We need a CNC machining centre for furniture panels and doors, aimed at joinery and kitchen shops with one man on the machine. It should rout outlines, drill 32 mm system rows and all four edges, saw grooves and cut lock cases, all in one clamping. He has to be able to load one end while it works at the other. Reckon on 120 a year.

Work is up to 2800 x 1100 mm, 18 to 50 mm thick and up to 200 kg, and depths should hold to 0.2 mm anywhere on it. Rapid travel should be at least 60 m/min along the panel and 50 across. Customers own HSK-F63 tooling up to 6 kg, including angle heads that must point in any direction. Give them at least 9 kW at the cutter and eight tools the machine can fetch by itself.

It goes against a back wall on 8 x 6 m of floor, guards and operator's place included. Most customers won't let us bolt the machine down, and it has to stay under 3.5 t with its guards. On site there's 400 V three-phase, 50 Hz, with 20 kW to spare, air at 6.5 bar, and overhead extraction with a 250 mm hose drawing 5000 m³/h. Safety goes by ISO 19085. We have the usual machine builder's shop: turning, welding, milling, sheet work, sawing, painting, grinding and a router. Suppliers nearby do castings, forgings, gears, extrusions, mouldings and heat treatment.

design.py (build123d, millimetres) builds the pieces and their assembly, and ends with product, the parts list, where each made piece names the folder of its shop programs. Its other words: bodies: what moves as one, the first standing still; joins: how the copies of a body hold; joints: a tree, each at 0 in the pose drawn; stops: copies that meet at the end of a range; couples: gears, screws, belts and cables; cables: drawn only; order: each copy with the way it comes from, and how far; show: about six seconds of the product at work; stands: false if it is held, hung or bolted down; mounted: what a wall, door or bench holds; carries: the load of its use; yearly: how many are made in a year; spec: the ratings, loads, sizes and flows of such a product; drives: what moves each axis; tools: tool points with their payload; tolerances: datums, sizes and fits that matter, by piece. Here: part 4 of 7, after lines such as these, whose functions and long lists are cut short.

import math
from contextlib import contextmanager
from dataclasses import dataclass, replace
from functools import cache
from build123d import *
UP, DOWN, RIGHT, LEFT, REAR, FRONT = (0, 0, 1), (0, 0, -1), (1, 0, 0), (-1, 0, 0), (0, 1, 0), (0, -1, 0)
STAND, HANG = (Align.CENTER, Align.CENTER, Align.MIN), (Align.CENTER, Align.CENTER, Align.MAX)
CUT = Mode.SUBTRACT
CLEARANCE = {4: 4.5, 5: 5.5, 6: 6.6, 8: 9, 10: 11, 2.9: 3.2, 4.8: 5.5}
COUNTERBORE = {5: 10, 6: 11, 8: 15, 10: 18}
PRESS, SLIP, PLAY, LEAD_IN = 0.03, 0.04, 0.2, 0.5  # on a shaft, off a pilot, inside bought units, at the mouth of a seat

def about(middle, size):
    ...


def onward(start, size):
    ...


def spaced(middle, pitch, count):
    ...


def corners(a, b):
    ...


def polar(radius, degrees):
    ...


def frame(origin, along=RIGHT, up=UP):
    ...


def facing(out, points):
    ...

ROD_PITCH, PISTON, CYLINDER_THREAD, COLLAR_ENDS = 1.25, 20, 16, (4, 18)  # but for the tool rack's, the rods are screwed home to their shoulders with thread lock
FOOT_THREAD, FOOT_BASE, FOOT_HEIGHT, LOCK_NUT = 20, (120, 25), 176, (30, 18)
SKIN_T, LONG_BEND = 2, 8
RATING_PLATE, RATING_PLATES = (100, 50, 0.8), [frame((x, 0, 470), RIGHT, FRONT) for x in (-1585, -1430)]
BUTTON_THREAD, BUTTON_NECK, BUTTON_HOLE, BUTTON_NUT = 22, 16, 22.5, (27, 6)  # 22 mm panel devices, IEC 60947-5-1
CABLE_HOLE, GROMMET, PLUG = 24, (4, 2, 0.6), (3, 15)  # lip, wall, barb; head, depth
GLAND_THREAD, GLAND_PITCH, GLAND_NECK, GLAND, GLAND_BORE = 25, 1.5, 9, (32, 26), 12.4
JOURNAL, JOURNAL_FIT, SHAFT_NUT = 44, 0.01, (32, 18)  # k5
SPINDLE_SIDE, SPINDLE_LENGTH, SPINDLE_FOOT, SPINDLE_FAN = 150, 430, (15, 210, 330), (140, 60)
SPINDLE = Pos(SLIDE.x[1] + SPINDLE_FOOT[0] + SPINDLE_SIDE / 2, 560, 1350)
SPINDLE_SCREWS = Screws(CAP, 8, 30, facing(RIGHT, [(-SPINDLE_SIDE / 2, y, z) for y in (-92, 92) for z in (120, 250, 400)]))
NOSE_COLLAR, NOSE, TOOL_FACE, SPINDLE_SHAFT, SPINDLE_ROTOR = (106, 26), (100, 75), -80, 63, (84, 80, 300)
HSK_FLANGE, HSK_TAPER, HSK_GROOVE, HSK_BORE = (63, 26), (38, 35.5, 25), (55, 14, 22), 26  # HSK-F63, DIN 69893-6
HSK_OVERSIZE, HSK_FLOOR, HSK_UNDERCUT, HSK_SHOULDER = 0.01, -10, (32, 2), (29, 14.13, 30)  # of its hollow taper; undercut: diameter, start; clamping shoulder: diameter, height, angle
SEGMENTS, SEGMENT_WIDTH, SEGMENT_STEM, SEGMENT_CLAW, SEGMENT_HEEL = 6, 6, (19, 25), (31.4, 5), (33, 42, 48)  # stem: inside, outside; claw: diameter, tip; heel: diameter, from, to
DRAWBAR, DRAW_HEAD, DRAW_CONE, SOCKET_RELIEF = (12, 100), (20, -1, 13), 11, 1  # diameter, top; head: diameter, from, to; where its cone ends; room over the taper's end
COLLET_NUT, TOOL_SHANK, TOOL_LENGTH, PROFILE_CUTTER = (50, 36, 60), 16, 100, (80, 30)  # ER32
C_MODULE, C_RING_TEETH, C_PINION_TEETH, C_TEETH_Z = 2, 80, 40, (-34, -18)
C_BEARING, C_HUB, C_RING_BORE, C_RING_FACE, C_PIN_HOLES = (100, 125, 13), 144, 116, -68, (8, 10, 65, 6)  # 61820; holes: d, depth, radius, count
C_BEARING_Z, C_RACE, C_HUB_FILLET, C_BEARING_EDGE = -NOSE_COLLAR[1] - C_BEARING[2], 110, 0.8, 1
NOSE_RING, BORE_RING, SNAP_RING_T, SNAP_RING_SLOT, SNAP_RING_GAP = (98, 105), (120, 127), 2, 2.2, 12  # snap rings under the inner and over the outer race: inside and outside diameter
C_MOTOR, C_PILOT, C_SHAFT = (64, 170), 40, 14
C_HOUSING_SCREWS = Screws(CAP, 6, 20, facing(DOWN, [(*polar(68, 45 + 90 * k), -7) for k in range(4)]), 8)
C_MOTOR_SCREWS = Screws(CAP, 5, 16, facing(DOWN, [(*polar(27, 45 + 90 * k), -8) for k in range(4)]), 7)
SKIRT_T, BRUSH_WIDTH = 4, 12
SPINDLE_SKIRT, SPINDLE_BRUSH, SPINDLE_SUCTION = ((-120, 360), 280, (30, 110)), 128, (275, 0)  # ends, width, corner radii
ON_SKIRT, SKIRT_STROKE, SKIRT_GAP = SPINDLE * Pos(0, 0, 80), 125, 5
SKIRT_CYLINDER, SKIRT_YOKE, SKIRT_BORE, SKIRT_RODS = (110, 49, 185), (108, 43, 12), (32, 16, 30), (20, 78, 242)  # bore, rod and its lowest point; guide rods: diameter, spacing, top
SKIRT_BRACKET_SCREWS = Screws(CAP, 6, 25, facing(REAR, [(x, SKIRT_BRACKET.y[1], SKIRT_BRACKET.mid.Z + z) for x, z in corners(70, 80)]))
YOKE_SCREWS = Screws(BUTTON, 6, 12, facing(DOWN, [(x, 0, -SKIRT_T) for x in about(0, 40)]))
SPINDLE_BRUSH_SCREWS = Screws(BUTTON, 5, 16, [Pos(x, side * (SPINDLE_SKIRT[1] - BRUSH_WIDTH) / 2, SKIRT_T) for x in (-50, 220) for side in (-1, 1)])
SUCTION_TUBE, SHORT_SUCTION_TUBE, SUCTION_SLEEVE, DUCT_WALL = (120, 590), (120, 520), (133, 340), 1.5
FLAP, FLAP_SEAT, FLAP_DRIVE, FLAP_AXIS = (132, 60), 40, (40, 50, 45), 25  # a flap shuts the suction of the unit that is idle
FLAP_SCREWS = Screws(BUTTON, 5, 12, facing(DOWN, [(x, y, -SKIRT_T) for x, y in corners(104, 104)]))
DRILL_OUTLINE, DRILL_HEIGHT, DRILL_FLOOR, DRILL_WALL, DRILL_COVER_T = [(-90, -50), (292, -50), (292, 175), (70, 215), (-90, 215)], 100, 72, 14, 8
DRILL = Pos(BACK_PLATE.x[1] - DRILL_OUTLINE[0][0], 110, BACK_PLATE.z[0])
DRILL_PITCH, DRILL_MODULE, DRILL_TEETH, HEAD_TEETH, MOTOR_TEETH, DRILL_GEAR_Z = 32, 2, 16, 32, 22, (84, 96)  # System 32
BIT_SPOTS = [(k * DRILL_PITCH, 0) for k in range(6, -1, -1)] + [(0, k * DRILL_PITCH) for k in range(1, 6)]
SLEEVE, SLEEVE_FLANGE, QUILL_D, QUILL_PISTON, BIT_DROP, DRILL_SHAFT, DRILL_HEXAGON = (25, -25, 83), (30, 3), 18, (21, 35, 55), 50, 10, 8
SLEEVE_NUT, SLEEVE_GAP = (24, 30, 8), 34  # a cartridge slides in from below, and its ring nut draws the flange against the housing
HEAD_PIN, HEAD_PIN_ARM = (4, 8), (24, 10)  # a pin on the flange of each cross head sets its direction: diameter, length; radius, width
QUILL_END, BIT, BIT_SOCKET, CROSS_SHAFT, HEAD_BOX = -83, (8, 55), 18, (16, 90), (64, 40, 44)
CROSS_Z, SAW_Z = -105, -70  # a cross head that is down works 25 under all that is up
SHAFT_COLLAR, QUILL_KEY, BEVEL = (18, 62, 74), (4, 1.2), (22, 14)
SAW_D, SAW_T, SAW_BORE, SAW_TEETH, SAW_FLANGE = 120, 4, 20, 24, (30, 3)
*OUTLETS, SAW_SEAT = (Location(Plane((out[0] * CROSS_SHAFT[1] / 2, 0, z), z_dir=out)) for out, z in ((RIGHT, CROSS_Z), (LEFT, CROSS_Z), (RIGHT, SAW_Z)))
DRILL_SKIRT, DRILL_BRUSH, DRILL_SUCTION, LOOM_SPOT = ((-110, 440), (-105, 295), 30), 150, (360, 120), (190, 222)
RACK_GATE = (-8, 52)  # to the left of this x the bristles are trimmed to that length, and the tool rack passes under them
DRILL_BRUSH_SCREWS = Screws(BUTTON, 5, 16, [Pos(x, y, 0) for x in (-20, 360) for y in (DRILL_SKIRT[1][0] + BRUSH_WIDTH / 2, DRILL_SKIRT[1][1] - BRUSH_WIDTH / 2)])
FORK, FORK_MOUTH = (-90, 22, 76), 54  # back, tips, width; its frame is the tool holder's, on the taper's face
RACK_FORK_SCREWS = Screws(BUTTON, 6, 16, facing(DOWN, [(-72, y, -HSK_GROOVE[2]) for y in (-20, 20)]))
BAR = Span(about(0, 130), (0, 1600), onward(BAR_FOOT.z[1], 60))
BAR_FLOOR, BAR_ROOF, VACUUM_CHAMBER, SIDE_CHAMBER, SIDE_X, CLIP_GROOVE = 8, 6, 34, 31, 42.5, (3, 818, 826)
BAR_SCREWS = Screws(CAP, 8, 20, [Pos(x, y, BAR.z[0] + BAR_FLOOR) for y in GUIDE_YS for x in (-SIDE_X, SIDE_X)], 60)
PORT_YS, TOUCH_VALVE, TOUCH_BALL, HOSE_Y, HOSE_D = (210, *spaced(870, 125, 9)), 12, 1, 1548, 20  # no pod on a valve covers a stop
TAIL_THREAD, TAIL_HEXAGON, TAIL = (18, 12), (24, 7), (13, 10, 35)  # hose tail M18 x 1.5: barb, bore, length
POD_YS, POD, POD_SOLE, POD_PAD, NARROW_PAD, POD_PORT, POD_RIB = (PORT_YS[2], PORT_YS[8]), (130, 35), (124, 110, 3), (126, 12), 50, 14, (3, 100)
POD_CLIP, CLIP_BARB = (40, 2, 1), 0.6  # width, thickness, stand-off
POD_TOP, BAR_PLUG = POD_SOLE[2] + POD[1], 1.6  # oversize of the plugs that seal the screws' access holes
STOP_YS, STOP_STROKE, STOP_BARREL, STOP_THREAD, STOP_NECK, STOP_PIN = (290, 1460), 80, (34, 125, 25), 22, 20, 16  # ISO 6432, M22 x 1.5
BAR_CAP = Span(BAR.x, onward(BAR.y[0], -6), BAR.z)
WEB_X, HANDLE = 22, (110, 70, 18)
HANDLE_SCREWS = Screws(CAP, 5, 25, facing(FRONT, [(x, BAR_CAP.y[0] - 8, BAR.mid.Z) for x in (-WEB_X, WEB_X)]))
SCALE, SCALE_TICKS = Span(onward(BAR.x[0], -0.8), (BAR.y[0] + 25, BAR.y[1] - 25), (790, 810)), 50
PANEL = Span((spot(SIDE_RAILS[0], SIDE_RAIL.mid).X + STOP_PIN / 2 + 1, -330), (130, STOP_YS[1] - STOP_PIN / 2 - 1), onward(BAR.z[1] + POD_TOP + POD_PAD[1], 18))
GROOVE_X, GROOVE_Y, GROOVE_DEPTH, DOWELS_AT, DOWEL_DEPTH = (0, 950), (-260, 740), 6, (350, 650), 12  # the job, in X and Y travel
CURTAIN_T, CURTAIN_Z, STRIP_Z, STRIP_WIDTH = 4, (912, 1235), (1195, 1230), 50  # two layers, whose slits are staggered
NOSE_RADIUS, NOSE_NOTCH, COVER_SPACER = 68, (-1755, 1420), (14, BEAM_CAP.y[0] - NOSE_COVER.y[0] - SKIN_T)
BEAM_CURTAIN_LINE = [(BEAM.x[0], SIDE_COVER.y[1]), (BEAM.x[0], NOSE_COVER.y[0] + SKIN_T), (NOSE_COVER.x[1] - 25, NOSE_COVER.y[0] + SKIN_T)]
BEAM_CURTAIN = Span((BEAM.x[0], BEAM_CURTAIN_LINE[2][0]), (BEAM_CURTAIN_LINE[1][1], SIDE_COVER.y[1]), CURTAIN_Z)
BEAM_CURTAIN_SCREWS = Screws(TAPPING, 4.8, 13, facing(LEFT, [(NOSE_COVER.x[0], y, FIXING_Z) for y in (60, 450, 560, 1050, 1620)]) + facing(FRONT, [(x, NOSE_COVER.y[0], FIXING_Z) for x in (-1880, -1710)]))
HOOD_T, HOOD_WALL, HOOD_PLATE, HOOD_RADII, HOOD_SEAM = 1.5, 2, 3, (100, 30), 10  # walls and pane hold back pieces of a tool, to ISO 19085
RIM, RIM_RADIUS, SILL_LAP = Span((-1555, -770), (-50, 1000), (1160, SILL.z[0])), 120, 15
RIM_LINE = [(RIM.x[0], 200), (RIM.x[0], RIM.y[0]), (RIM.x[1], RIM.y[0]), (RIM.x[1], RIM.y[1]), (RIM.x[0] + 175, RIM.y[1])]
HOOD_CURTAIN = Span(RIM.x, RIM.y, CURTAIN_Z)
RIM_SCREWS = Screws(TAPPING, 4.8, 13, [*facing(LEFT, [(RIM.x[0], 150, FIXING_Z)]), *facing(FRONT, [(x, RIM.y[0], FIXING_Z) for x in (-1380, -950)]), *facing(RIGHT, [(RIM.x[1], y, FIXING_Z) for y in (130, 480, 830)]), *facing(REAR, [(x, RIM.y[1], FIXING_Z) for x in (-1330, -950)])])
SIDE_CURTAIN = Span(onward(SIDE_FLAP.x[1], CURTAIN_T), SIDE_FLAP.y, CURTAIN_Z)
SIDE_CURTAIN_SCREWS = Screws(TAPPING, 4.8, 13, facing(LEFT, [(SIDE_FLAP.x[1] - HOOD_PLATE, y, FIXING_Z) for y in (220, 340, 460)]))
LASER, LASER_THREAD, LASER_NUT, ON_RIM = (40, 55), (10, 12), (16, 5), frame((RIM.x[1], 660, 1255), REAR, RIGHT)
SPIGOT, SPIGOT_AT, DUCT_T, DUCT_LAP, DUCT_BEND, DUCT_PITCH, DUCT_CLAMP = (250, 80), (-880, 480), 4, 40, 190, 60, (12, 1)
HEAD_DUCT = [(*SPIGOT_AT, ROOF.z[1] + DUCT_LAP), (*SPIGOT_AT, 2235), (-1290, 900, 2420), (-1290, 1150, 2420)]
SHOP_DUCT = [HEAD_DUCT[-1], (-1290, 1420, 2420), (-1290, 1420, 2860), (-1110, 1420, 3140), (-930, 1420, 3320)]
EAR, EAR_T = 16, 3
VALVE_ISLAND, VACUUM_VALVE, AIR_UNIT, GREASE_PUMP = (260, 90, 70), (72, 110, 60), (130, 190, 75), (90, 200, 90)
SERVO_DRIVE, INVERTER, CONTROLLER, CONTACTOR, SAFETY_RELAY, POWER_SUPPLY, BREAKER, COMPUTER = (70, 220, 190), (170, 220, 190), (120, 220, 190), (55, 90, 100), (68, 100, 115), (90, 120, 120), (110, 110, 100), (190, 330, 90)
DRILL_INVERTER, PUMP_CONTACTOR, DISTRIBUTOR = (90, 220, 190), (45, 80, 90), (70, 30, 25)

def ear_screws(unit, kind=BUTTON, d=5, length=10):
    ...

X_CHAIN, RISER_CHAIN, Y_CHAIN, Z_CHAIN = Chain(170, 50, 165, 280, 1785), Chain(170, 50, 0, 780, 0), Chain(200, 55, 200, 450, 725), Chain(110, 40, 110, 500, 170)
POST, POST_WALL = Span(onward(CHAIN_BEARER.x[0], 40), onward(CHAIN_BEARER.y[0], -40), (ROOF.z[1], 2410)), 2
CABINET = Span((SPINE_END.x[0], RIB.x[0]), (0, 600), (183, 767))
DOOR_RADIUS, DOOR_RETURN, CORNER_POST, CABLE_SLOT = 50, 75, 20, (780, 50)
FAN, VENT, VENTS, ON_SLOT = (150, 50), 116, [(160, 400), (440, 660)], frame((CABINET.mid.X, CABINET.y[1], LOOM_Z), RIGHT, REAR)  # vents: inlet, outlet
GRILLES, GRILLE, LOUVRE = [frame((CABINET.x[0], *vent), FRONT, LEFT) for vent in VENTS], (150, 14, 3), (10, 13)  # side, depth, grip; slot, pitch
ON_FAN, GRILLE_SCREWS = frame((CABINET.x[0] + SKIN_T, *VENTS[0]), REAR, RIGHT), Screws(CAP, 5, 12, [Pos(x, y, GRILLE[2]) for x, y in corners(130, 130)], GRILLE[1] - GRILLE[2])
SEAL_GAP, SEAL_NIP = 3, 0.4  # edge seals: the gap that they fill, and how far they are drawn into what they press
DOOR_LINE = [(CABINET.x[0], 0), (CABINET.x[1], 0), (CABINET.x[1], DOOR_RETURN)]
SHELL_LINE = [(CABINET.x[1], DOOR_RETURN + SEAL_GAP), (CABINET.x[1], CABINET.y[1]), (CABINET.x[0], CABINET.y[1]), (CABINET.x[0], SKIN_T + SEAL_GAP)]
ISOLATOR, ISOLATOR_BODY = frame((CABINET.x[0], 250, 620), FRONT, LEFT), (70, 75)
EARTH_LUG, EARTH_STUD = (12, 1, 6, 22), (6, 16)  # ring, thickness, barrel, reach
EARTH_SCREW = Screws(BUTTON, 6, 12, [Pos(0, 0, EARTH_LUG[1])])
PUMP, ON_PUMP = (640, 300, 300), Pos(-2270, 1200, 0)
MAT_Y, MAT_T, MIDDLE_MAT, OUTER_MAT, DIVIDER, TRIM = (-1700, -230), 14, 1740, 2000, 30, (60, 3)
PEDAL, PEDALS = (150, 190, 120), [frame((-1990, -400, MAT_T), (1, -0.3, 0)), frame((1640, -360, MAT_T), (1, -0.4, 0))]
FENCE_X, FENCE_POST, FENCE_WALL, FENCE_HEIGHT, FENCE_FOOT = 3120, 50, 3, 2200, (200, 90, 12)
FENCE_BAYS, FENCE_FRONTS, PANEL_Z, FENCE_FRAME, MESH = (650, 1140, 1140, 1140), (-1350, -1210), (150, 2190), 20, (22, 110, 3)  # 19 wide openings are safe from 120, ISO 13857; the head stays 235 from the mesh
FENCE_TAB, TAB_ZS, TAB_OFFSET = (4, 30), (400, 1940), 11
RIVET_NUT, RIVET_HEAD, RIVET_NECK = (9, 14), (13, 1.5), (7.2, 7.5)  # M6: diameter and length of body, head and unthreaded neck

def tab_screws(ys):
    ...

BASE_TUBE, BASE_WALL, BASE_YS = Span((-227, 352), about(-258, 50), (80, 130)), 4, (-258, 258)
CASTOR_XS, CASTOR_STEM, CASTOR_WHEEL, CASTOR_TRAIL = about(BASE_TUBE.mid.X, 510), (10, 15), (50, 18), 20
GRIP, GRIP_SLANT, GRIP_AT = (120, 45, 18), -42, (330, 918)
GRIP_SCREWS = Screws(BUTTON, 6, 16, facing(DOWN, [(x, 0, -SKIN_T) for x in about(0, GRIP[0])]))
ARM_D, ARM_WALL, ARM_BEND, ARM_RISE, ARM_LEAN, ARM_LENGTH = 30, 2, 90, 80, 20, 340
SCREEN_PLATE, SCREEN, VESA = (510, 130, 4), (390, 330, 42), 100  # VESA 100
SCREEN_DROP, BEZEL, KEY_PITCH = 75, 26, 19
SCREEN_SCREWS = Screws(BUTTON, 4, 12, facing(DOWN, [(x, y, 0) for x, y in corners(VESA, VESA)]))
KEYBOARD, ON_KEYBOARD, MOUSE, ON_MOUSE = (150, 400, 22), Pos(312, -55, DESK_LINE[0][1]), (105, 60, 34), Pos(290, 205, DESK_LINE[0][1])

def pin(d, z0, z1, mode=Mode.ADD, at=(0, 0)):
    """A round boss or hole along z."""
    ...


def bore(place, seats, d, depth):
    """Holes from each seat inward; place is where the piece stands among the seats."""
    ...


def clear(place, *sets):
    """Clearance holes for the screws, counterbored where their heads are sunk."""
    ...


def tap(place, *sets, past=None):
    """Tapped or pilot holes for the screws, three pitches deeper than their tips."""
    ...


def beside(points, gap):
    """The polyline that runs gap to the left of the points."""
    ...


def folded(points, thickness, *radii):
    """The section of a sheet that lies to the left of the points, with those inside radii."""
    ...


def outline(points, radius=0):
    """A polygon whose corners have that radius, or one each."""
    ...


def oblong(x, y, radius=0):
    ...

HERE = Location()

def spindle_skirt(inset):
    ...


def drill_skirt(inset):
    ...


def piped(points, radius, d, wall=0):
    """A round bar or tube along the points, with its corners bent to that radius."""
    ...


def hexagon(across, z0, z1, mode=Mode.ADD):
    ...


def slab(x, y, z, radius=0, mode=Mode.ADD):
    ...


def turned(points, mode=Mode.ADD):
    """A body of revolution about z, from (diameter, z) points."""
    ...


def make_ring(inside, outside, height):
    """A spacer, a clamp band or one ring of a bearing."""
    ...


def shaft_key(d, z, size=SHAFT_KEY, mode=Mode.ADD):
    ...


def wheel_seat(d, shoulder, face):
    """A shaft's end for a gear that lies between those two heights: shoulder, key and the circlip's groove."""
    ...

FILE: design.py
@cache
def make_skirt_yoke():
    (width, depth, thick), (inside, rod, low), (guide, spacing, top) = SKIRT_YOKE, SKIRT_BORE, SKIRT_RODS
    with BuildPart() as yoke:
        slab(about(0, width), about(0, depth), (0, thick), 4)
        pin(rod, 0, low + SKIRT_STROKE)
        pin(inside - PLAY / 2, *onward(low + SKIRT_STROKE, PISTON))
        for x in about(0, spacing):
            pin(guide, 0, top, at=(x, 0))
        tap(HERE, YOKE_SCREWS)
    return yoke.part


@cache
def make_suction_flap():
    (side, height), (width, reach, tall), inside = FLAP, FLAP_DRIVE, SUCTION_TUBE[0] - 2 * DUCT_WALL
    with BuildPart() as flap:
        slab(about(0, side), about(0, side), (0, height), 12)
        slab(about(0, width), onward(-side / 2, -reach), about(FLAP_AXIS, tall), 3)  # rotary air actuator
        pin(inside, 0, height, CUT)
        pin(SUCTION_TUBE[0] + PLAY, FLAP_SEAT, height, CUT)
        with Locations((0, 0, FLAP_AXIS)):
            Cylinder(4, side, rotation=(90, 0, 0))
            Cylinder(inside / 2 - 1.5, 2, rotation=(0, 90, 0))
        tap(HERE, FLAP_SCREWS)
    return flap.part


# ---- Bought: spindle and tools
@cache
def make_electrospindle():
    thick, width, height = SPINDLE_FOOT
    with BuildPart() as case:
        slab(*[about(0, SPINDLE_SIDE)] * 2, (0, SPINDLE_LENGTH), 8)
        slab(onward(-SPINDLE_SIDE / 2, -thick), about(0, width), about(260, height))
        pin(SPINDLE_FAN[0], SPINDLE_LENGTH, SPINDLE_LENGTH + SPINDLE_FAN[1])
        with Locations((0, 0, SPINDLE_LENGTH + SPINDLE_FAN[1])), PolarLocations(45, 12):
            Box(34, 8, 6, align=HANG, mode=CUT)  # fan grille
        slab(onward(SPINDLE_SIDE / 2, 30), about(0, 90), (330, 420), 4)  # plug housing
        pin(NOSE_COLLAR[0] - SLIP, -NOSE_COLLAR[1], 0)
        pin(NOSE_RING[0], -NOSE[1], 0)
        for z in ((-NOSE[1], C_BEARING_Z - SNAP_RING_SLOT), (C_BEARING_Z, 0)):
            pin(NOSE[0] + JOURNAL_FIT, *z)
        pin(SPINDLE_SHAFT + PLAY, -NOSE[1], SPINDLE_ROTOR[2] + 42, CUT)
        pin(SPINDLE_ROTOR[0] + 1, SPINDLE_ROTOR[1] - PLAY, SPINDLE_ROTOR[2] + PLAY, CUT)
        clear(HERE, SPINDLE_SCREWS)
        tap(HERE, C_HOUSING_SCREWS, SKIRT_BRACKET_SCREWS)
    return case.part


def taper():
    return [(0, 0), (HSK_TAPER[0], 0), HSK_TAPER[1:], (0, HSK_TAPER[2])]


def on_shoulder(d):
    """The point of the clamping shoulder at that diameter."""
    gauge, height, angle = HSK_SHOULDER
    return d, height + (gauge - d) / 2 * math.tan(math.radians(angle))


def draw_cone():
    return [(DRAW_HEAD[0], SEGMENT_CLAW[1]), (SEGMENT_STEM[0], DRAW_CONE)]


@cache
def make_spindle_shaft():
    heel, ledge, top = SEGMENT_HEEL
    with BuildPart() as shaft:
        pin(SPINDLE_SHAFT, TOOL_FACE, SPINDLE_ROTOR[2] + 40)
        pin(*SPINDLE_ROTOR)
        turned([(max(0, d - HSK_OVERSIZE), z + TOOL_FACE) for d, z in taper()], CUT)
        pin(HSK_TAPER[1] - HSK_OVERSIZE, TOOL_FACE, TOOL_FACE + HSK_TAPER[2] + SOCKET_RELIEF, CUT)
        pin(SEGMENT_STEM[1] + PLAY, TOOL_FACE, TOOL_FACE + ledge, CUT)
        pin(heel + PLAY, TOOL_FACE + ledge, TOOL_FACE + top + PLAY, CUT)
        pin(DRAWBAR[0] + SLIP, TOOL_FACE, TOOL_FACE + DRAWBAR[1] + PLAY, CUT)
    return shaft.part


@cache
def make_drawbar():
    # its disc springs and its release piston, further up in the spindle, aren't drawn
    (d, top), (head, tip, neck) = DRAWBAR, DRAW_HEAD
    with BuildPart() as drawbar:
        turned([(0, tip), (head, tip), *draw_cone(), (d, neck), (d, top), (0, top)])
    return drawbar.part


@cache
def make_clamping_segment():
    (inside, outside), (claw, tip), (heel, ledge, top) = SEGMENT_STEM, SEGMENT_CLAW, SEGMENT_HEEL
    with BuildPart() as segment:
        turned([(claw, tip), on_shoulder(claw), on_shoulder(outside), (outside, ledge), (heel, ledge), (heel, top), (inside, top), *draw_cone()[::-1]])
        slab((0, heel), about(0, SEGMENT_WIDTH), (tip, top), mode=Mode.INTERSECT)
        chamfer(segment.edges().group_by(Axis.Z)[0].sort_by(Axis.X)[-1], LEAD_IN)
    return segment.part


def hsk_shank():
    (flange, thick), (groove, upper, lower) = HSK_FLANGE, HSK_GROOVE
    turned([(0, -thick), (flange, -thick), (flange, -lower), (groove, -lower), (groove, -upper), (flange, -upper), (flange, 0), *taper()[1:]])
    pin(HSK_BORE, HSK_FLOOR, HSK_TAPER[2], CUT)
    turned([(HSK_BORE, HSK_UNDERCUT[1]), HSK_UNDERCUT, on_shoulder(HSK_UNDERCUT[0]), on_shoulder(HSK_BORE)], CUT)


@cache
def make_tool_holder():
    d, top, bottom = COLLET_NUT
    with BuildPart() as holder:
        hsk_shank()
        turned([(0, -bottom), (d - 8, -bottom), (d, 4 - bottom), (d, -top), (40, -top), (40, -HSK_FLANGE[1]), (0, -HSK_FLANGE[1])])
        pin(TOOL_SHANK, -bottom, -HSK_FLANGE[1], CUT)
    return holder.part


def flutes(d, z0, z1, count=2):
    with Locations((0, 0, z0)), PolarLocations(0.45 * d, count):
        Cylinder(0.28 * d * 2 / count, z1 - z0, align=STAND, mode=CUT)


@cache
def make_router_cutter():
    with BuildPart() as cutter:
        pin(TOOL_SHANK, -TOOL_LENGTH, -HSK_FLANGE[1])
        flutes(TOOL_SHANK, -TOOL_LENGTH, -COLLET_NUT[2] - 5)
    return cutter.part


@cache
def make_profile_cutter():
    d, height = PROFILE_CUTTER
    with BuildPart() as cutter:
        turned([(0, -TOOL_LENGTH), (d, -TOOL_LENGTH), (d, height / 3 - TOOL_LENGTH), (0.7 * d, 0.6 * height - TOOL_LENGTH), (0.7 * d, height - TOOL_LENGTH), (0, height - TOOL_LENGTH)])
        flutes(d, -TOOL_LENGTH, height - TOOL_LENGTH, 3)
        pin(TOOL_SHANK, -TOOL_LENGTH, -HSK_FLANGE[1])
    return cutter.part


@cache
def make_angle_head():
    outlet = -160
    with BuildPart() as head:
        hsk_shank()
        pin(76, -70, -HSK_FLANGE[1] - 6)
        pin(56, -40, -HSK_FLANGE[1])
        slab((0, C_PIN_HOLES[2] + 9), about(0, 24), (-56, -36), 6)
        pin(C_PIN_HOLES[0] - 0.1, -36, C_RING_FACE - TOOL_FACE + 6, at=(C_PIN_HOLES[2], 0))  # torque pin
        slab(about(0, 70), about(0, 80), (outlet - 35, -70), 5)
        with Locations(frame((0, -40, outlet), RIGHT, FRONT)):
            Cylinder(20, 30, align=STAND)
            Cylinder(TOOL_SHANK / 2, 100, align=STAND)
    return head.part


@cache
def make_tool_fork():
    back, tips, width = FORK
    with BuildPart() as fork:
        with BuildSketch(Plane.XY.offset(-HSK_GROOVE[2])):
            add(outline([(back, -30), (-45, -30), (-20, -width / 2), (tips, -width / 2 + 5), (tips, width / 2 - 5), (-20, width / 2), (-45, 30), (back, 30)], 2))
            Circle(HSK_GROOVE[0] / 2, mode=CUT)
            add(oblong((0, tips + 1), about(0, FORK_MOUTH)), mode=CUT)
            add(oblong((-55, 0), about(0, 6), 2), mode=CUT)  # lets the arms spring
        extrude(amount=HSK_GROOVE[2] - HSK_GROOVE[1])
        clear(HERE, RACK_FORK_SCREWS)
    return fork.part


@cache
def make_ring_bearing_outer():
    with BuildPart() as ring:
        add(make_ring(C_RACE + PLAY, *C_BEARING[1:]))
        chamfer(ring.edges().filter_by(GeomType.CIRCLE).group_by(SortBy.RADIUS)[-1], C_BEARING_EDGE)
    return ring.part


@cache
def make_positioner_motor():
    d, length = C_MOTOR
    with BuildPart() as case:
        pin(C_PILOT - SLIP, -6, 0)
        turned([(0, 0), (d, 0), (d, 70), (d - 4, 70), (d - 4, length), (20, length), (20, length + 16), (0, length + 16)])
        pin(C_SHAFT + PLAY, -6, 20, CUT)
        pin(40 + PLAY, 20 - PLAY, 60 + PLAY, CUT)
        tap(HERE, C_MOTOR_SCREWS)
    return case.part


@cache
def make_positioner_motor_shaft():
    with BuildPart() as shaft:
        pin(C_SHAFT, C_TEETH_Z[1], 20)
        wheel_seat(C_SHAFT, *C_TEETH_Z[::-1])
        pin(40, 20, 60)
    return shaft.part


def brush(skirt, top, length, screws):
    with BuildPart() as ring:
        for inset, depth in ((0, 15), (3, length)):  # backing, bristles
            extrude(Pos(0, 0, top) * (skirt(inset) - skirt(BRUSH_WIDTH - inset)), amount=depth, dir=DOWN)
        tap(HERE, screws)
    return ring.part


@cache
def make_spindle_brush():
    return brush(spindle_skirt, 0, SPINDLE_BRUSH, SPINDLE_BRUSH_SCREWS)


@cache
def make_drill_brush():
    (x, y, _), (edge, length) = DRILL_SKIRT, RACK_GATE
    with BuildPart() as ring:
        add(brush(drill_skirt, -SKIRT_T, DRILL_BRUSH, DRILL_BRUSH_SCREWS))
        slab((x[0], edge), y, (-SKIRT_T - DRILL_BRUSH, -SKIRT_T - length), mode=CUT)
    return ring.part

# ---- Bought: drill cartridges, each drawn on its axis from the housing's underside
def cartridge_sleeve(keyed):
    piston, low, high = QUILL_PISTON
    with BuildPart() as sleeve:
        pin(SLEEVE[0] - JOURNAL_FIT, SLEEVE[1], DRILL_FLOOR - 2)
        pin(SLEEVE_NUT[0], DRILL_FLOOR - 2, SLEEVE[2])
        pin(SLEEVE_FLANGE[0], -SLEEVE_FLANGE[1], 0)
        pin(QUILL_D + PLAY / 2, SLEEVE[1], high, CUT)
        pin(piston + PLAY / 2, low - BIT_DROP, high, CUT)
        pin(DRILL_SHAFT + PLAY / 2, high, SLEEVE[2], CUT)
        pin(SHAFT_COLLAR[0] + PLAY / 2, SHAFT_COLLAR[1] - PLAY / 2, SHAFT_COLLAR[2] + PLAY / 2, CUT)
        if keyed:
            shaft_key(QUILL_D + PLAY, (SLEEVE[1], low - BIT_DROP), (QUILL_KEY[0] + PLAY / 2, QUILL_KEY[1]), CUT)
            radius, width = HEAD_PIN_ARM
            slab((SLEEVE[0] / 2, radius + width / 2), about(0, width), (-SLEEVE_FLANGE[1], 0), (0, 3, 3, 0))
            pin(HEAD_PIN[0] - JOURNAL_FIT, 0, HEAD_PIN[1], at=(radius, 0))
    return sleeve.part


def cartridge_shaft(end):
    with BuildPart() as shaft:
        pin(DRILL_SHAFT, QUILL_PISTON[2] + 1, DRILL_GEAR_Z[0])
        wheel_seat(DRILL_SHAFT, *DRILL_GEAR_Z)
        pin(*SHAFT_COLLAR)
        hexagon(DRILL_HEXAGON, end, QUILL_PISTON[2] + 1)
    return shaft.part


@cache
def make_cartridge_nut():
    thread, outside, height = SLEEVE_NUT
    with BuildPart() as nut:
        pin(outside, 0, height)
        pin(thread, 0, height, CUT)
        with Locations((0, 0, height)), PolarLocations(outside / 2, 4):
            Box(3, 4, 4, mode=CUT)  # for a socket with four teeth
    return nut.part


@cache
def make_drill_sleeve():
    return cartridge_sleeve(False)


@cache
def make_drill_shaft():
    return cartridge_shaft(SLEEVE[1])


@cache
def make_drill_quill():
    with BuildPart() as quill:
        pin(QUILL_D, QUILL_END, QUILL_PISTON[2])
        pin(*QUILL_PISTON)
        hexagon(DRILL_HEXAGON + PLAY / 2, SLEEVE[1] - 2, QUILL_PISTON[2], CUT)
        pin(DRILL_SHAFT, QUILL_END, QUILL_END + BIT_SOCKET + 2, CUT)
    return quill.part


@cache
def make_cross_head_sleeve():
    return cartridge_sleeve(True)


def bevel_shaft(z):
    """The telescopic shaft down to the bevel pair is drawn in one piece."""
    return cartridge_shaft(z + BEVEL[0] / 2 + PLAY / 2)


@cache
def make_cross_head_shaft():
    return bevel_shaft(CROSS_Z)


@cache
def make_saw_head_shaft():
    return bevel_shaft(SAW_Z)


def crosswise(z, d, length, mode=Mode.ADD):
    with Locations((0, 0, z)):
        Cylinder(d / 2, length, rotation=(0, 90, 0), mode=mode)


def bevel_head(z):
    with BuildPart() as head:
        slab(about(0, HEAD_BOX[0]), about(0, HEAD_BOX[1]), about(z, HEAD_BOX[2]), 2)
        pin(QUILL_D, z, QUILL_PISTON[2])
        pin(*QUILL_PISTON)
        shaft_key(QUILL_D, (z, QUILL_PISTON[1]), QUILL_KEY)
        pin(DRILL_SHAFT, z, QUILL_PISTON[2], CUT)
        crosswise(z, CROSS_SHAFT[0] + PLAY / 2, CROSS_SHAFT[1], CUT)
        crosswise(z, BEVEL[0] + PLAY, BEVEL[1] + PLAY, CUT)
    return head.part


@cache
def make_cross_head():
    return bevel_head(CROSS_Z)


@cache
def make_saw_head():
    return bevel_head(SAW_Z)


@cache
def make_cross_shaft():
    with BuildPart() as shaft:
        crosswise(CROSS_Z, *CROSS_SHAFT)
        crosswise(CROSS_Z, *BEVEL)
        bore(HERE, OUTLETS, DRILL_SHAFT, BIT_SOCKET + 2)
    return shaft.part


@cache
def make_saw_arbor():
    with BuildPart() as arbor:
        crosswise(SAW_Z, CROSS_SHAFT[0], HEAD_BOX[0])
        crosswise(SAW_Z, *BEVEL)
        with Locations(SAW_SEAT):
            Cylinder(CROSS_SHAFT[0] / 2, CROSS_SHAFT[1] / 2, align=HANG)
            Cylinder(SAW_FLANGE[0] / 2, 2 * SAW_FLANGE[1], align=HANG)
            Cylinder((SAW_BORE - SLIP) / 2, SAW_T - 0.5, align=STAND)
        bore(HERE, [SAW_SEAT * Pos(0, 0, SAW_T)], DRILL_SHAFT, BIT_SOCKET + 2)
    return arbor.part


@cache
def make_boring_bit():
    """Its M10 shank is screwed in to z = 0. Flutes and thread have the hand of the bit; they are drawn straight and right-handed."""
    d, length = BIT[0], BIT[1] - BIT_SOCKET
    with BuildPart() as bit:
        turned([(0, -BIT_SOCKET), (DRILL_SHAFT, -BIT_SOCKET), (DRILL_SHAFT, 0), (14, 0), (14, 4), (d, 7), (d, length - 2), (2, length - 3), (0, length)])
        flutes(d, 10, length)
    return bit.part


@cache
def make_saw_blade():
    step = 360 / SAW_TEETH
    with BuildPart() as blade:
        with BuildSketch():
            Polygon(*(polar(SAW_D / 2 - drop, (k + share) * step) for k in range(SAW_TEETH) for drop, share in ((9, 0), (3, 0.45), (0, 1.1))), align=None)
            Circle(SAW_BORE / 2, mode=CUT)
        extrude(amount=SAW_T)
    return blade.part


# ---- Bought: table
@cache
def make_pod():
    """The catch of each clip slopes, so that the pod pulls off; its foot is a finger tab."""
    (side, height), sole, (width, thick, gap), wall, (_, low, high) = POD, POD_SOLE[2], POD_CLIP, BAR.size[0] / 2, CLIP_GROOVE
    inner, outer, catch, toe, top = wall + gap, wall + gap + thick, high - BAR.z[1], low + 1 - BAR.z[1], POD_TOP - 2
    barb = [(wall, catch + 5), (wall, catch), (wall - CLIP_BARB, catch - CLIP_BARB), (wall - CLIP_BARB, catch - 2)]
    with BuildPart() as pod:
        slab(*[about(0, side)] * 2, (sole, POD_TOP), 14)
        with Locations((0, 0, sole + height / 2)), GridLocations(18, side, 5, 2):
            Box(12, 10, height - 12, mode=CUT)  # leaves the ribs
        pin(POD_PORT, sole, POD_TOP, CUT)
        slab(about(0, POD_RIB[0]), about(0, POD_RIB[1]), (TOUCH_BALL, 10))
        with BuildSketch(Plane.XZ):
            Polygon((wall, top), (wall, top - 8), (inner, top - 8), (inner, catch + 8), *barb, (inner, toe), (outer + 2, toe - 6), (outer + 4, toe - 4), (outer, toe + 1), (outer, top), align=None)
            mirror(about=Plane.YZ)
        extrude(amount=width / 2, both=True)
    return pod.part


@cache
def make_pod_sole():
    outside, window, thick = POD_SOLE
    with BuildPart() as sole:
        slab(*[about(0, outside)] * 2, (0, thick), 12)
        slab(*[about(0, window)] * 2, (0, thick), 6, CUT)
    return sole.part


@cache
def make_bar_plug():
    with BuildPart() as plug:
        pin(COUNTERBORE[BAR_SCREWS.d] + BAR_PLUG, -BAR_ROOF, 0)
        chamfer(plug.edges().sort_by(Axis.Z)[0], 1)
    return plug.part


@cache
def make_rating_plate():
    with BuildPart() as plate:
        slab(about(0, RATING_PLATE[0]), about(0, RATING_PLATE[1]), (0, RATING_PLATE[2]), 3)
    return plate.part


def pod_pad(width):
    length, thick = POD_PAD
    with BuildPart() as pad:
        slab(about(0, length), about(0, width), (0, thick), 14)
        slab(about(0, length - 12), about(0, width - 12), (thick - 1, thick), 8, CUT)  # leaves the sealing lip
        for at in {(x, y * (width == length)) for x, y in corners(76, 76)}:
            pin(24, 0, thick, at=at)
            pin(10, thick - 3, thick, CUT, at)
        pin(POD_PORT, 0, thick, CUT)
    return pad.part


@cache
def make_square_pad():
    return pod_pad(POD_PAD[0])


@cache
def make_narrow_pad():
    return pod_pad(NARROW_PAD)


@cache
def make_touch_valve():
    """Its ball is drawn pressed, as under a pod; where it is free it stands 1 higher and shuts."""
    with BuildPart() as valve:
        turned([(0, -10), (TOUCH_VALVE, -10), (TOUCH_VALVE, 0), (5, 0), (3, TOUCH_BALL), (0, TOUCH_BALL)])
    return valve.part


@cache
def make_hose_tail():
    (d, inside, length), (across, height) = TAIL, TAIL_HEXAGON
    with BuildPart() as tail:
        pin(TAIL_THREAD[0], -TAIL_THREAD[1], 0)
        hexagon(across, 0, height)
        turned([(0, height), (d, height), *(point for z in (length - 18, length - 12, length - 6) for point in ((d, z), (d + 1.5, z))), (d - 1, length), (0, length)])
        pin(inside, -TAIL_THREAD[1], length, CUT)
    return tail.part


@cache
def make_stop_cylinder():
    d, length, inside = STOP_BARREL
    with BuildPart() as barrel:
        pin(d, -length, 0)
        pin(STOP_THREAD, 0, STOP_NECK)
        pin(inside, *about(-length / 2, STOP_STROKE + PISTON), CUT)
        pin(STOP_PIN + PLAY / 2, -length / 2, STOP_NECK, CUT)
    return barrel.part


@cache
def make_stop_pin():
    low = -(STOP_BARREL[1] + STOP_STROKE + PISTON) / 2
    with BuildPart() as rod:
        pin(STOP_PIN, low, BAR.size[2])
        chamfer(rod.edges().sort_by(Axis.Z)[-1], 1)
        pin(STOP_BARREL[2] - PLAY / 2, low, low + PISTON)
    return rod.part


@cache
def make_bar_handle():
    (width, reach, grip), back, low = HANDLE, BAR_CAP.y[0], BAR.z[0] + 4
    with BuildPart() as handle:
        slab(about(0, width), (back - 8, back), (low, BAR.z[1] - 12))
        slab(about(0, width), (back - reach, back), (low, low + grip), (24, 24, 0, 0))
        slab(about(0, width - 2 * grip), (back - reach + grip, back - 14), (low, low + grip), 10, CUT)
        slab(onward(-width / 2 + 20, 20), (back - reach - 3, back - reach + 4), (low + 2, low + grip - 2), 2)  # release button
        clear(HERE, HANDLE_SCREWS)
    return handle.part


@cache
def make_bar_scale():
    with BuildPart() as tape:
        Box(*SCALE.size)
        with Locations(*((-SCALE.size[0] / 2, y, SCALE.size[2] / 2) for y in spaced(0, SCALE_TICKS, int(SCALE.size[1] // SCALE_TICKS)))):
            Box(0.4, 1, SCALE.size[2], mode=CUT)
    return tape.part


@cache
def make_workpiece():
    tool, drills, half = SPINDLE.position, DRILL.position, TOOL_SHANK / 2 + 0.5
    with BuildPart() as panel:
        Box(*PANEL.size)
        with BuildSketch(PANEL.side("z", PANEL.size[2])):
            for grow, mode in ((half, Mode.ADD), (-half, CUT)):
                add(oblong((tool.X + GROOVE_X[0] - grow, tool.X + GROOVE_X[1] + grow), (tool.Y + GROOVE_Y[0] - grow, tool.Y + GROOVE_Y[1] + grow), max(0, grow)), mode=mode)
        extrude(amount=-GROOVE_DEPTH, mode=CUT)
        bore(PANEL.place, [Pos(drills.X + DOWELS_AT[0] + x, drills.Y + DOWELS_AT[1], PANEL.z[1]) for x, y in BIT_SPOTS if not y], BIT[0] + 0.5, DOWEL_DEPTH)
    return panel.part


@cache
def make_levelling_foot():
    with BuildPart() as foot:
        d, height = FOOT_BASE
        turned([(0, 0), (d, 0), (d, 8), (44, height), (0, height)])
        hexagon(LOCK_NUT[0], height, height + 14)
        pin(FOOT_THREAD, height, FOOT_HEIGHT)
    return foot.part


# ---- Bought: curtains, chains and ducts
def strip_curtain(span, line, radius, screws):
    with BuildLine() as path:
        FilletPolyline(*beside(line, CURTAIN_T / 2), radius=radius - CURTAIN_T / 2) if radius else Line(*beside(line, CURTAIN_T / 2))
    hem = path.wire()
    count = 2 * round(hem.length / STRIP_WIDTH)
    slits = [frame(hem @ (k / count) + Vector(0, 0, STRIP_Z[0] - 10), hem % (k / count) * (-1) ** k) for k in range(1, count)]  # in the outer and the inner layer by turns
    with BuildPart() as curtain:
        with BuildSketch(span.side("z")):
            add(folded(line, CURTAIN_T, radius - CURTAIN_T) if radius else oblong(span.x, span.y))
        extrude(amount=span.size[2])
        with Locations(*(span.place.inverse() * slit for slit in slits)):
            Box(3, CURTAIN_T, span.size[2], align=(Align.CENTER, Align.MIN, Align.MAX), mode=CUT)
        clear(span.place, screws)
    return curtain.part


@cache
def make_beam_curtain():
    return strip_curtain(BEAM_CURTAIN, BEAM_CURTAIN_LINE, NOSE_RADIUS, BEAM_CURTAIN_SCREWS)


@cache
def make_hood_curtain():
    return strip_curtain(HOOD_CURTAIN, beside(RIM_LINE, HOOD_PLATE), RIM_RADIUS, RIM_SCREWS)


@cache
def make_side_curtain():
    return strip_curtain(SIDE_CURTAIN, [(SIDE_CURTAIN.x[0], y) for y in SIDE_CURTAIN.y[::-1]], 0, SIDE_CURTAIN_SCREWS)


def energy_chain(chain):
    pins = chain.pins()
    links = [frame(((a[0] + b[0]) / 2, 0, (a[1] + b[1]) / 2), (b[0] - a[0], 0, b[1] - a[1]), REAR) for a, b in zip(pins, pins[1:])]
    lengths = [math.dist(a, b) for a, b in zip(pins, pins[1:])]
    cheeks, bars = [], []
    for k, (link, length) in enumerate(zip(links, lengths)):
        inset = k % 2  # inner and outer plates take turns
        plate = extrude(SlotCenterToCenter(length, chain.height - inset), chain.cheek / 2 - inset, both=True)
        cheeks += [link * Pos(0, 0, y) * plate for y in about(0, chain.width - chain.cheek)]
        bars += [link * Pos(0, y, 0) * Box(chain.pitch / 3, 3, chain.width - chain.cheek) for y in about(0, chain.height - 11)]
    with BuildPart() as track:
        for x in chain.brackets:
            slab(about(x, chain.bracket), about(0, chain.width - chain.cheek), (0, 4))
        add(cheeks + bars)
        clear(HERE, chain.screws)
    return track.part


@cache
def make_x_chain():
    return energy_chain(X_CHAIN)


@cache
def make_riser_chain():
    return energy_chain(RISER_CHAIN)


@cache
def make_y_chain():
    return energy_chain(Y_CHAIN)


@cache
def make_z_chain():
    return energy_chain(Z_CHAIN)


def chain_anchor(chain):
    left, right = about(0, chain.width + 2 * chain.lift)
    with BuildPart() as anchor:
        with BuildSketch(Plane.YZ.offset(-chain.bracket / 2)):
            add(folded([(left, chain.height), (left, 0), (right, 0), (right, chain.height)], SKIN_T, 1))
        extrude(amount=1.5 * chain.bracket)
        bore(HERE, facing(REAR, [(0, right, chain.lift + chain.height / 2)]), chain.height / 3, right - left)  # for the last link's pivots
        clear(HERE, chain.anchor_screws)
    return anchor.part


@cache
def make_x_chain_anchor():
    return chain_anchor(X_CHAIN)


@cache
def make_y_chain_anchor():
    return chain_anchor(Y_CHAIN)


@cache
def make_z_chain_anchor():
    return chain_anchor(Z_CHAIN)


def duct(points):
    """A hose that is stretched over its spigots; its wire helix is drawn as rings."""
    outside, path = SPIGOT[0] + 2 * DUCT_T, FilletPolyline(*points, radius=DUCT_BEND)
    shares = [along / path.length for along in spaced(path.length / 2, DUCT_PITCH, int(path.length // DUCT_PITCH) - 1)]
    with BuildPart() as hose:
        add(piped(points, DUCT_BEND, outside, DUCT_T + PLAY))
        with Locations(*(Plane(path @ share, z_dir=path % share) for share in shares)):
            add(make_ring(outside - 3, outside + 7, 5))
    return hose.part


@cache
def make_head_duct():
    return duct(HEAD_DUCT)


@cache
def make_shop_duct():
    return duct(SHOP_DUCT)


@cache
def make_duct_clamp():
    width, thick = DUCT_CLAMP
    d = SPIGOT[0] + 2 * DUCT_T
    with BuildPart() as clamp:
        pin(d + 2 * thick, *about(0, width))
        slab((d / 2, d / 2 + 12), about(0, 26), about(0, width), 2)  # worm housing
        pin(d, *about(0, width), CUT)
    return clamp.part


# ---- Bought: electrics and air
def wall_unit(unit, slices=0, terminals=True, d=5):
    """A case on two ears; slices is the number of its valves, poles or cooling fins."""
    width, height, depth = unit
    with BuildPart() as case:
        slab(about(0, width), about(0, height), (0, depth), 2)
        slab(about(0, min(width, 40)), about(0, height + 2 * EAR), (0, EAR_T), 3)
        if slices:
            with Locations(*((x, 0, depth) for x in spaced(0, width / slices, slices - 1))):
                Box(1.5, height, 0.2 * depth, align=HANG, mode=CUT)
        if terminals:
            slab(about(0, width - 10), onward(4 - height / 2, 16), (0, depth + 12))
        clear(HERE, ear_screws(unit, d=d))
    return case.part


@cache
def make_valve_island():
    return wall_unit(VALVE_ISLAND, 21)


@cache
def make_vacuum_valve():
    return wall_unit(VACUUM_VALVE, terminals=False)


@cache
def make_servo_drive():
    return wall_unit(SERVO_DRIVE, 2)


@cache
def make_spindle_inverter():
    return wall_unit(INVERTER, 8)


@cache
def make_drill_inverter():
    return wall_unit(DRILL_INVERTER, 4)


@cache
def make_pump_contactor():
    return wall_unit(PUMP_CONTACTOR, 3)


@cache
def make_grease_distributor():
    return wall_unit(DISTRIBUTOR, 3, False)


@cache
def make_motion_controller():
    return wall_unit(CONTROLLER, 4)


@cache
def make_main_breaker():
    return wall_unit(BREAKER, 4)


@cache
def make_contactor():
    return wall_unit(CONTACTOR, 3)


@cache
def make_safety_relay():
    return wall_unit(SAFETY_RELAY)


@cache
def make_power_supply():
    return wall_unit(POWER_SUPPLY, 6)


@cache
def make_computer():
    return wall_unit(COMPUTER, 12)


@cache
def make_cabinet_fan():
    side, depth = FAN
    with BuildPart() as fan:
        slab(about(0, side), about(0, side), (0, depth), 8)
        pin(side - 10, 0, depth, CUT)
        pin(0.35 * side, 8, depth)
        with Locations((0, 0, depth / 2 + 4)), PolarLocations(0.32 * side, 7):
            Box(0.32 * side, 0.25 * side, 2, rotation=(40, 0, 0))  # blades, drawn at rest in the case
        tap(ON_FAN, GRILLE_SCREWS.on(GRILLES[0]))
    return fan.part


@cache
def make_filter_grille():
    """The dust mat behind its louvres is left out."""
    (side, depth, _), (slot, pitch) = GRILLE, LOUVRE
    with BuildPart() as grille:
        slab(about(0, side), about(0, side), (0, depth), 6)
        slab(about(0, VENT), about(0, VENT), (0, depth - 4), 4, CUT)
        with GridLocations(0, pitch, 1, int(VENT // pitch)):
            Box(VENT - 4, slot, depth, align=STAND, mode=CUT)
        clear(HERE, GRILLE_SCREWS)
    return grille.part


def seal_run(line, radius, z):
    """The bulb of an edge seal along a sheet's upper or lower edge; the legs that grip the sheet are left out."""
    extrude(CABINET.side("z", z[0]) * folded(line, SKIN_T, radius), amount=z[1] - z[0], dir=UP)


@cache
def make_door_seal():
    (left, right), height = CABINET.x, CABINET.size[2]
    with BuildPart() as seal:
        for z in ((-SEAL_NIP, SEAL_GAP), (height - SEAL_GAP, height + SEAL_NIP)):
            seal_run(DOOR_LINE, DOOR_RADIUS, z)
        with BuildSketch(CABINET.side("z")):
            add(oblong(onward(left, SKIN_T), onward(SKIN_T, SEAL_GAP + SEAL_NIP)))
            add(oblong(onward(right, -SKIN_T), onward(DOOR_RETURN, SEAL_GAP + SEAL_NIP)))
        extrude(amount=height)
    return seal.part


@cache
def make_shell_seal():
    with BuildPart() as seal:
        seal_run(SHELL_LINE, 4, (CABINET.size[2] - SEAL_GAP, CABINET.size[2] + SEAL_NIP))
    return seal.part


def grommet(length, width, sheet, grips=()):
    """It snaps into a round or oblong hole, with its lip on z = 0; it is open, or has a tight hole for each (x, d) of grips."""
    lip, wall, barb = GROMMET

    def opening(grow, z):
        with BuildSketch(Plane.XY.offset(z)) as shape:
            SlotOverall(length + 2 * grow, width + 2 * grow) if length > width else Circle(width / 2 + grow)
        return shape.sketch

    with BuildPart() as ring:
        extrude(opening(lip, 0), amount=wall)
        extrude(opening(0, 0), amount=-sheet)
        loft([opening(barb, -sheet), opening(-wall / 2, -sheet - lip)])
        for x, d in grips:
            pin(d, wall, -sheet - lip, CUT, (x, 0))
        if not grips:
            extrude(opening(-wall, wall), amount=-(wall + sheet + lip), mode=CUT)
    return ring.part


@cache
def make_desk_grommet():
    return grommet(CABLE_HOLE, CABLE_HOLE, SKIN_T)


@cache
def make_roof_grommet():
    return grommet(2 * CABLE_HOLE, 2 * CABLE_HOLE, HOOD_PLATE)


@cache
def make_wall_grommet():
    return grommet(2 * CABLE_HOLE, 2 * CABLE_HOLE, HOOD_WALL)


@cache
def make_skirt_grommet():
    return grommet(CABLE_HOLE, CABLE_HOLE, SKIRT_T)


@cache
def make_entry_strip():
    return grommet(*CABLE_SLOT, SKIN_T, [(x - ON_SLOT.position.X, d) for x, d in ENTRIES])


@cache
def make_earth_lug():
    ring, thick, barrel, reach = EARTH_LUG
    with BuildPart() as lug:
        pin(ring, 0, thick)
        slab((0, reach), about(0, barrel - 2), (0, thick))
        with Locations(frame((reach, 0, barrel / 2 + thick / 4), REAR, RIGHT)):
            Cylinder(barrel / 2, reach / 2, align=HANG)
        pin(CLEARANCE[EARTH_SCREW.d], 0, thick, CUT)
    return lug.part


@cache
def make_earth_stud():
    with BuildPart() as stud:
        pin(EARTH_STUD[0], 0, EARTH_STUD[1])
    return stud.part


@cache
def make_cable_gland():
    across, height = GLAND
    with BuildPart() as gland:
        turned([(0, -GLAND_NECK), (GLAND_THREAD, -GLAND_NECK), (GLAND_THREAD, height - 8), (across - 4, height - 8), (across - 12, height), (0, height)])
        for z in (0, 9):
            hexagon(across, z, z + 7)
        pin(GLAND_BORE, -GLAND_NECK, height, CUT)
    return gland.part


def square_plug(side, wall):
    head, depth = PLUG
    with BuildPart() as plug:
        slab(*[about(0, side)] * 2, (0, head), 2 * wall)
        slab(*[about(0, side - 2 * wall + PRESS)] * 2, (-depth, 0), wall)
        slab(*[about(0, side - 2 * wall - 5)] * 2, (-depth, 0), 1, CUT)
    return plug.part


@cache
def make_fence_plug():
    return square_plug(FENCE_POST, FENCE_WALL)


@cache
def make_runner_plug():
    return square_plug(BASE_TUBE.size[1], BASE_WALL)


@cache
def make_post_plug():
    return square_plug(POST.size[0], POST_WALL)


@cache
def make_arm_plug():
    (head, depth), inside = PLUG, ARM_D - 2 * ARM_WALL + PRESS
    with BuildPart() as plug:
        turned([(0, 0), (inside - 5, 0), (inside - 5, -depth), (inside, -depth), (inside, 0), (ARM_D, 0), (ARM_D - 2, head), (0, head)])
    return plug.part


def bowl_unit(unit, bowls):
    """A head on a wall plate, with round bowls under it."""
    width, height, depth = unit
    with BuildPart() as head:
        slab(about(0, 40), about(0, height + 2 * EAR), (0, EAR_T), 3)
        slab(about(0, width), (height / 2 - 60, height / 2), (0, depth), 4)
        with Locations(*(frame((x, height / 2 - 60, depth / 2 + EAR_T), RIGHT, FRONT) for x in spaced(0, width / bowls, bowls))):
            Cylinder(width / bowls / 2 - 8, height - 70, align=STAND)
        clear(HERE, ear_screws(unit))
    return head.part


@cache
def make_air_unit():
    return bowl_unit(AIR_UNIT, 2)


@cache
def make_grease_pump():
    return bowl_unit(GREASE_PUMP, 1)


@cache
def make_vacuum_pump():
    length, width, height = PUMP
    with BuildPart() as pump:
        for at in corners(length - 200, width - 80):
            pin(50, 0, 30, at=at)
        slab(about(0, length - 130), about(0, width - 20), (30, 45), 10)
        slab((0, length / 2), about(0, width), (40, height - 30), 30)
        with Locations((-length / 4, 0, 150)):
            Cylinder(110, length / 2, rotation=(0, 90, 0))  # motor
        slab((-220, -100), about(0, 110), (250, height), 6)  # terminal box
        pin(90, 200, height, at=(length / 4, 0))  # inlet filter
    return pump.part


@cache
def make_laser_pointer():
    with BuildPart() as laser:
        pin(LASER[0], 0, LASER[1])
        pin(LASER_THREAD[0], -LASER_THREAD[1], 0)
        bore(HERE, facing(FRONT, [(0, -LASER[0] / 2, 38)]), 8, 6)  # aperture
    return laser.part


def panel_device(head):
    """A 22 mm device; head is the outline in front of the panel, from its rim to the axis."""
    with BuildPart() as device:
        turned([(0, -BUTTON_NECK), (BUTTON_THREAD, -BUTTON_NECK), (BUTTON_THREAD, 0), *head])
        slab(about(0, 14), about(0, 14), (-BUTTON_NECK - 20, -BUTTON_NECK))  # contact block
    return device.part


@cache
def make_push_button():
    return panel_device([(30, 0), (30, 9), (24, 9), (24, 13), (0, 14)])


@cache
def make_override_knob():
    return panel_device([(62, 0), (62, 5), (46, 7), (42, 28), (0, 30)])


@cache
def make_signal_lamp():
    return panel_device([(60, 0), (60, 30), (48, 48), (26, 58), (0, 60)])


@cache
def make_stop_button():
    return panel_device([(30, 0), (30, 18), (40, 20), (40, 30), (26, 36), (0, 37)])


@cache
def make_console_stop_button():
    return panel_device([(92, 0), (92, 14), (84, 16), (84, 24), (92, 26), (92, 42), (80, 48), (0, 50)])


@cache
def make_isolator_handle():
    with BuildPart() as switch:
        add(panel_device([(64, 0), (64, 12), (48, 22), (0, 22)]))
        slab(about(0, 12), about(0, 60), (20, 40), 3)
    return switch.part


@cache
def make_isolator():
    side, depth = ISOLATOR_BODY
    with BuildPart() as switch:
        slab(about(0, side), about(0, side), (-SKIN_T - depth, -SKIN_T), 3)
        pin(BUTTON_THREAD, -BUTTON_NECK - 21, 0, CUT)
    return switch.part


# ---- Bought: guards and console
def mat(width):
    with BuildPart() as sheet:
        slab(about(0, width), MAT_Y, (0, MAT_T))
    return sheet.part


@cache
def make_middle_mat():
    return mat(MIDDLE_MAT)


@cache
def make_outer_mat():
    return mat(OUTER_MAT)


@cache
def make_mat_divider():
    return mat(DIVIDER)


@cache
def make_pedal_guard():
    width, depth, height = PEDAL
    with BuildPart() as guard:
        with BuildSketch(Plane.YZ):
            add(outline([(-depth / 2, 0), (depth / 2, 0), (depth / 2, 0.6 * height), (10 - depth / 2, height), (-depth / 2, height)], (0, 0, 20, 0, 0)))
        extrude(amount=width / 2, both=True)
        offset(amount=-3, openings=guard.faces().sort_by(Axis.Y)[0])
    return guard.part


@cache
def make_pedal():
    with BuildPart() as treadle:
        with BuildSketch(Plane.YZ):
            Polygon((-75, 3), (80, 3), (80, 48), (30, 48), (-75, 26), align=None)
        extrude(amount=38, both=True)
    return treadle.part


@cache
def make_rivet_nut():
    """It fills its hole as set; the collar that it folds behind the wall is left out."""
    with BuildPart() as nut:
        pin(RIVET_NUT[0], -RIVET_NUT[1], 0)
        pin(RIVET_HEAD[0], 0, RIVET_HEAD[1])
        pin(6, -RIVET_NUT[1], 0, CUT)
        pin(RIVET_NECK[0], -RIVET_NECK[1], RIVET_HEAD[1], CUT)
    return nut.part


def fence_panel(bay):
    (step_y, step_z, wire), outside = MESH, FENCE_POST / 2 + RIVET_HEAD[1]
    width, height, middle = bay - FENCE_POST - 4, PANEL_Z[1] - PANEL_Z[0], sum(PANEL_Z) / 2
    columns, rows = round((width - 2 * FENCE_FRAME) / step_y), round((height - 2 * FENCE_FRAME) / step_z)
    with BuildPart() as panel:
        with BuildSketch(Plane.YZ.offset(outside)), Locations((0, middle)):
            Rectangle(width, height)
            Rectangle(width - 2 * FENCE_FRAME, height - 2 * FENCE_FRAME, mode=CUT)
        extrude(amount=-FENCE_FRAME)
        with Locations(*((outside - FENCE_FRAME / 2 - wire, y, middle) for y in spaced(0, (width - 2 * FENCE_FRAME) / columns, columns - 1))):
            Box(wire, wire, height - FENCE_FRAME)
        with Locations(*((outside - FENCE_FRAME / 2 + wire, 0, z) for z in spaced(middle, (height - 2 * FENCE_FRAME) / rows, rows - 1))):
            Box(wire, width - FENCE_FRAME, wire)
        with Locations(*((outside, y, z) for y in about(0, width + 4) for z in TAB_ZS)):
            Box(FENCE_TAB[0], FENCE_POST - 6, FENCE_TAB[1], align=(Align.MIN, Align.CENTER, Align.CENTER))
        clear(HERE, tab_screws(about(0, bay - 2 * TAB_OFFSET)))
    return panel.part


@cache
def make_narrow_fence_panel():
    return fence_panel(FENCE_BAYS[0])


@cache
def make_fence_panel():
    return fence_panel(FENCE_BAYS[1])


@cache
def make_castor_fork():
    (d, width), drop = CASTOR_WHEEL, BASE_TUBE.z[0]
    axle = (CASTOR_TRAIL, 0, d / 2 - drop)
    with BuildPart() as fork:
        pin(CASTOR_STEM[0], 0, CASTOR_STEM[1])
        turned([(0, -22), (42, -22), (42, -10), (20, -8), (20, 0), (0, 0)])
        for y in about(0, width + 6):
            with BuildSketch(Plane.XZ.offset(y)):
                add(outline([(-16, -20), (16, -20), (axle[0] + 10, axle[2] - 8), (axle[0] - 8, axle[2] - 8)], 3))
            extrude(amount=1.5, both=True)
        with Locations(axle):
            Cylinder(4, width + 12, rotation=(90, 0, 0))
    return fork.part


@cache
def make_castor_wheel():
    d, width = CASTOR_WHEEL
    with BuildPart() as wheel:
        with Locations((CASTOR_TRAIL, 0, d / 2 - BASE_TUBE.z[0])):
            Cylinder(d / 2, width, rotation=(90, 0, 0))
            fillet(wheel.edges().filter_by(GeomType.CIRCLE), 4)
            Cylinder(4, width, rotation=(90, 0, 0), mode=CUT)
    return wheel.part


@cache
def make_console_grip():
    span, reach, d = GRIP
    with BuildPart() as grip:
        add(piped([(-span / 2, 0, 0), (-span / 2, 0, reach - d / 2), (span / 2, 0, reach - d / 2), (span / 2, 0, 0)], d, d))
        tap(HERE, GRIP_SCREWS)
    return grip.part


@cache
def make_screen():
    (width, height, depth), back = SCREEN, SCREEN_PLATE[2]
    with BuildPart() as case:
        slab(about(0, width), about(-SCREEN_DROP, height), (back, back + depth), 8)
        slab(about(0, width - 2 * BEZEL), about(-SCREEN_DROP, height - 2 * BEZEL), (back + depth - 6, back + depth), mode=CUT)
        tap(HERE, SCREEN_SCREWS)
    return case.part


@cache
def make_screen_glass():
    (width, height, depth), back = SCREEN, SCREEN_PLATE[2]
    with BuildPart() as glass:
        slab(about(0, width - 2 * BEZEL), about(-SCREEN_DROP, height - 2 * BEZEL), (back + depth - 6, back + depth - 3))
    return glass.part


@cache
def make_keyboard():
    depth, width, height = KEYBOARD
    with BuildPart() as board:
        slab(about(0, depth), about(0, width), (0, height - 7), 8)
        with Locations((0, 0, height - 7)), GridLocations(KEY_PITCH + 2, KEY_PITCH, 6, 20):
            Box(KEY_PITCH - 3, KEY_PITCH - 3, 7, align=STAND)
    return board.part


@cache
def make_mouse():
    with BuildPart() as mouse:
        slab(about(0, MOUSE[0]), about(0, MOUSE[1]), (0, MOUSE[2]), 26)
        fillet(mouse.edges().group_by(Axis.Z)[-1], 20)
    return mouse.part


# ---- The pieces
S235, S355, DC01, GEAR_STEEL, ALU, PROFILE = "mild steel S235", "structural steel S355", "steel DC01", "case-hardening steel 16MnCr5", "aluminium 6061-T6", "aluminium 6063-T6"
WHITE, GREY, BLACK, BROWN, YELLOW, POST_GREY = "#d6d6cc paint", "#55585a paint", "#1c1c1e paint", "#c08a58 paint", "#e8b800 paint", "#8e8c86 paint"

MADE = {
    (S355, WHITE): ["Front spine", "Rear spine", "Front tube", "Vacuum tube", "Column", "Beam", "Rack hanger"],
    (S235, WHITE): ["Rib", "End plate", "Spine end", "Tube cap", "Pump stub", "Deck", "Trough", "Foot plate", "Front foot gusset", "Rear foot gusset", "X stop bar", "Front pad", "Rear pad", "X rack pad", "Guide pad", "Saddle", "Gusset", "Beam cap", "Y rail pad", "Y rack pad", "Cylinder post", "Tool stand",
                    "Cabinet plinth", "Cabinet post", "Mounting plate", "Cable post", "Chain bearer", "Hood front", "Hood back", "Hood hatch", "Hood cheek", "Suction sleeve", "Duct spigot", "Console runner", "Console cross tube", "Console pedestal", "Console bearer", "Console tie", "Screen arm", "Screen plate"],
    (S235, BLACK): ["Y chain arm", "Z chain arm", "Spindle skirt plate", "Drill skirt plate", "Suction tube", "Short suction tube", "Positioner cover"],
    (S235, POST_GREY): ["Fence post", "Fence foot"],
    (S235, "zinc steel"): ["Rack plate", "Bearing cap", "Lift bracket", "Stop block", "X striker", "Limit cam"],
    (DC01, WHITE): ["Long fascia", "Short fascia", "X chain tray", "Beam nose cover", "Beam side cover", "Hood roof", "Hood sill", "Hood rim", "Side curtain bracket", "Plenum", "Plenum end",
                    "Cabinet floor", "Console tray", "Console top", "Console side"],
    (DC01, GREY): ["Guide cover"],
    (DC01, BLACK): ["Y chain tray", "Belt guard", "Cabinet shell", "Cabinet door", "Cabinet lid"],
    (DC01, BROWN): ["Side box", "Side box cap"],
    ("galvanised steel DX51D", "zinc steel"): ["Beam curtain strip", "Hood curtain strip", "Side curtain strip"],
    (ALU, "aluminium"): ["Skirt bracket", "Drive plate", "Carriage plate", "Rail riser", "Bearing block", "Floating block", "Nut housing", "Motor plate", "Cylinder bracket", "Rod lug", "Magazine lug", "Slide plate",
                         "Drill back plate", "Drill housing", "Drill cover", "Bar foot", "Bar cap", "Side post", "Side rail", "Button plate"],
    (ALU, BLACK): ["Positioner housing", "Lifter disc"],
    (PROFILE, "aluminium"): ["Support bar", "Mat trim"],
    (GEAR_STEEL, "steel"): ["Positioner ring", "Positioner pinion", "Drill gear", "Cross head gear", "Drill pinion"],
    ("phenolic laminate", "#6e3a24 plastic"): ["Lifter"],
    ("PC", "#94b6bf plastic"): ["Window"],
    ("FR4", "#1d6b3a plastic"): ["Valve board"],
}
PIECES = {name: {"folder": name.lower().replace(" ", "_"), "material": material, "finish": finish} for (material, finish), names in MADE.items() for name in names}


def xyz(vector):
    return [round(value, 4) + 0.0 for value in Vector(vector)]
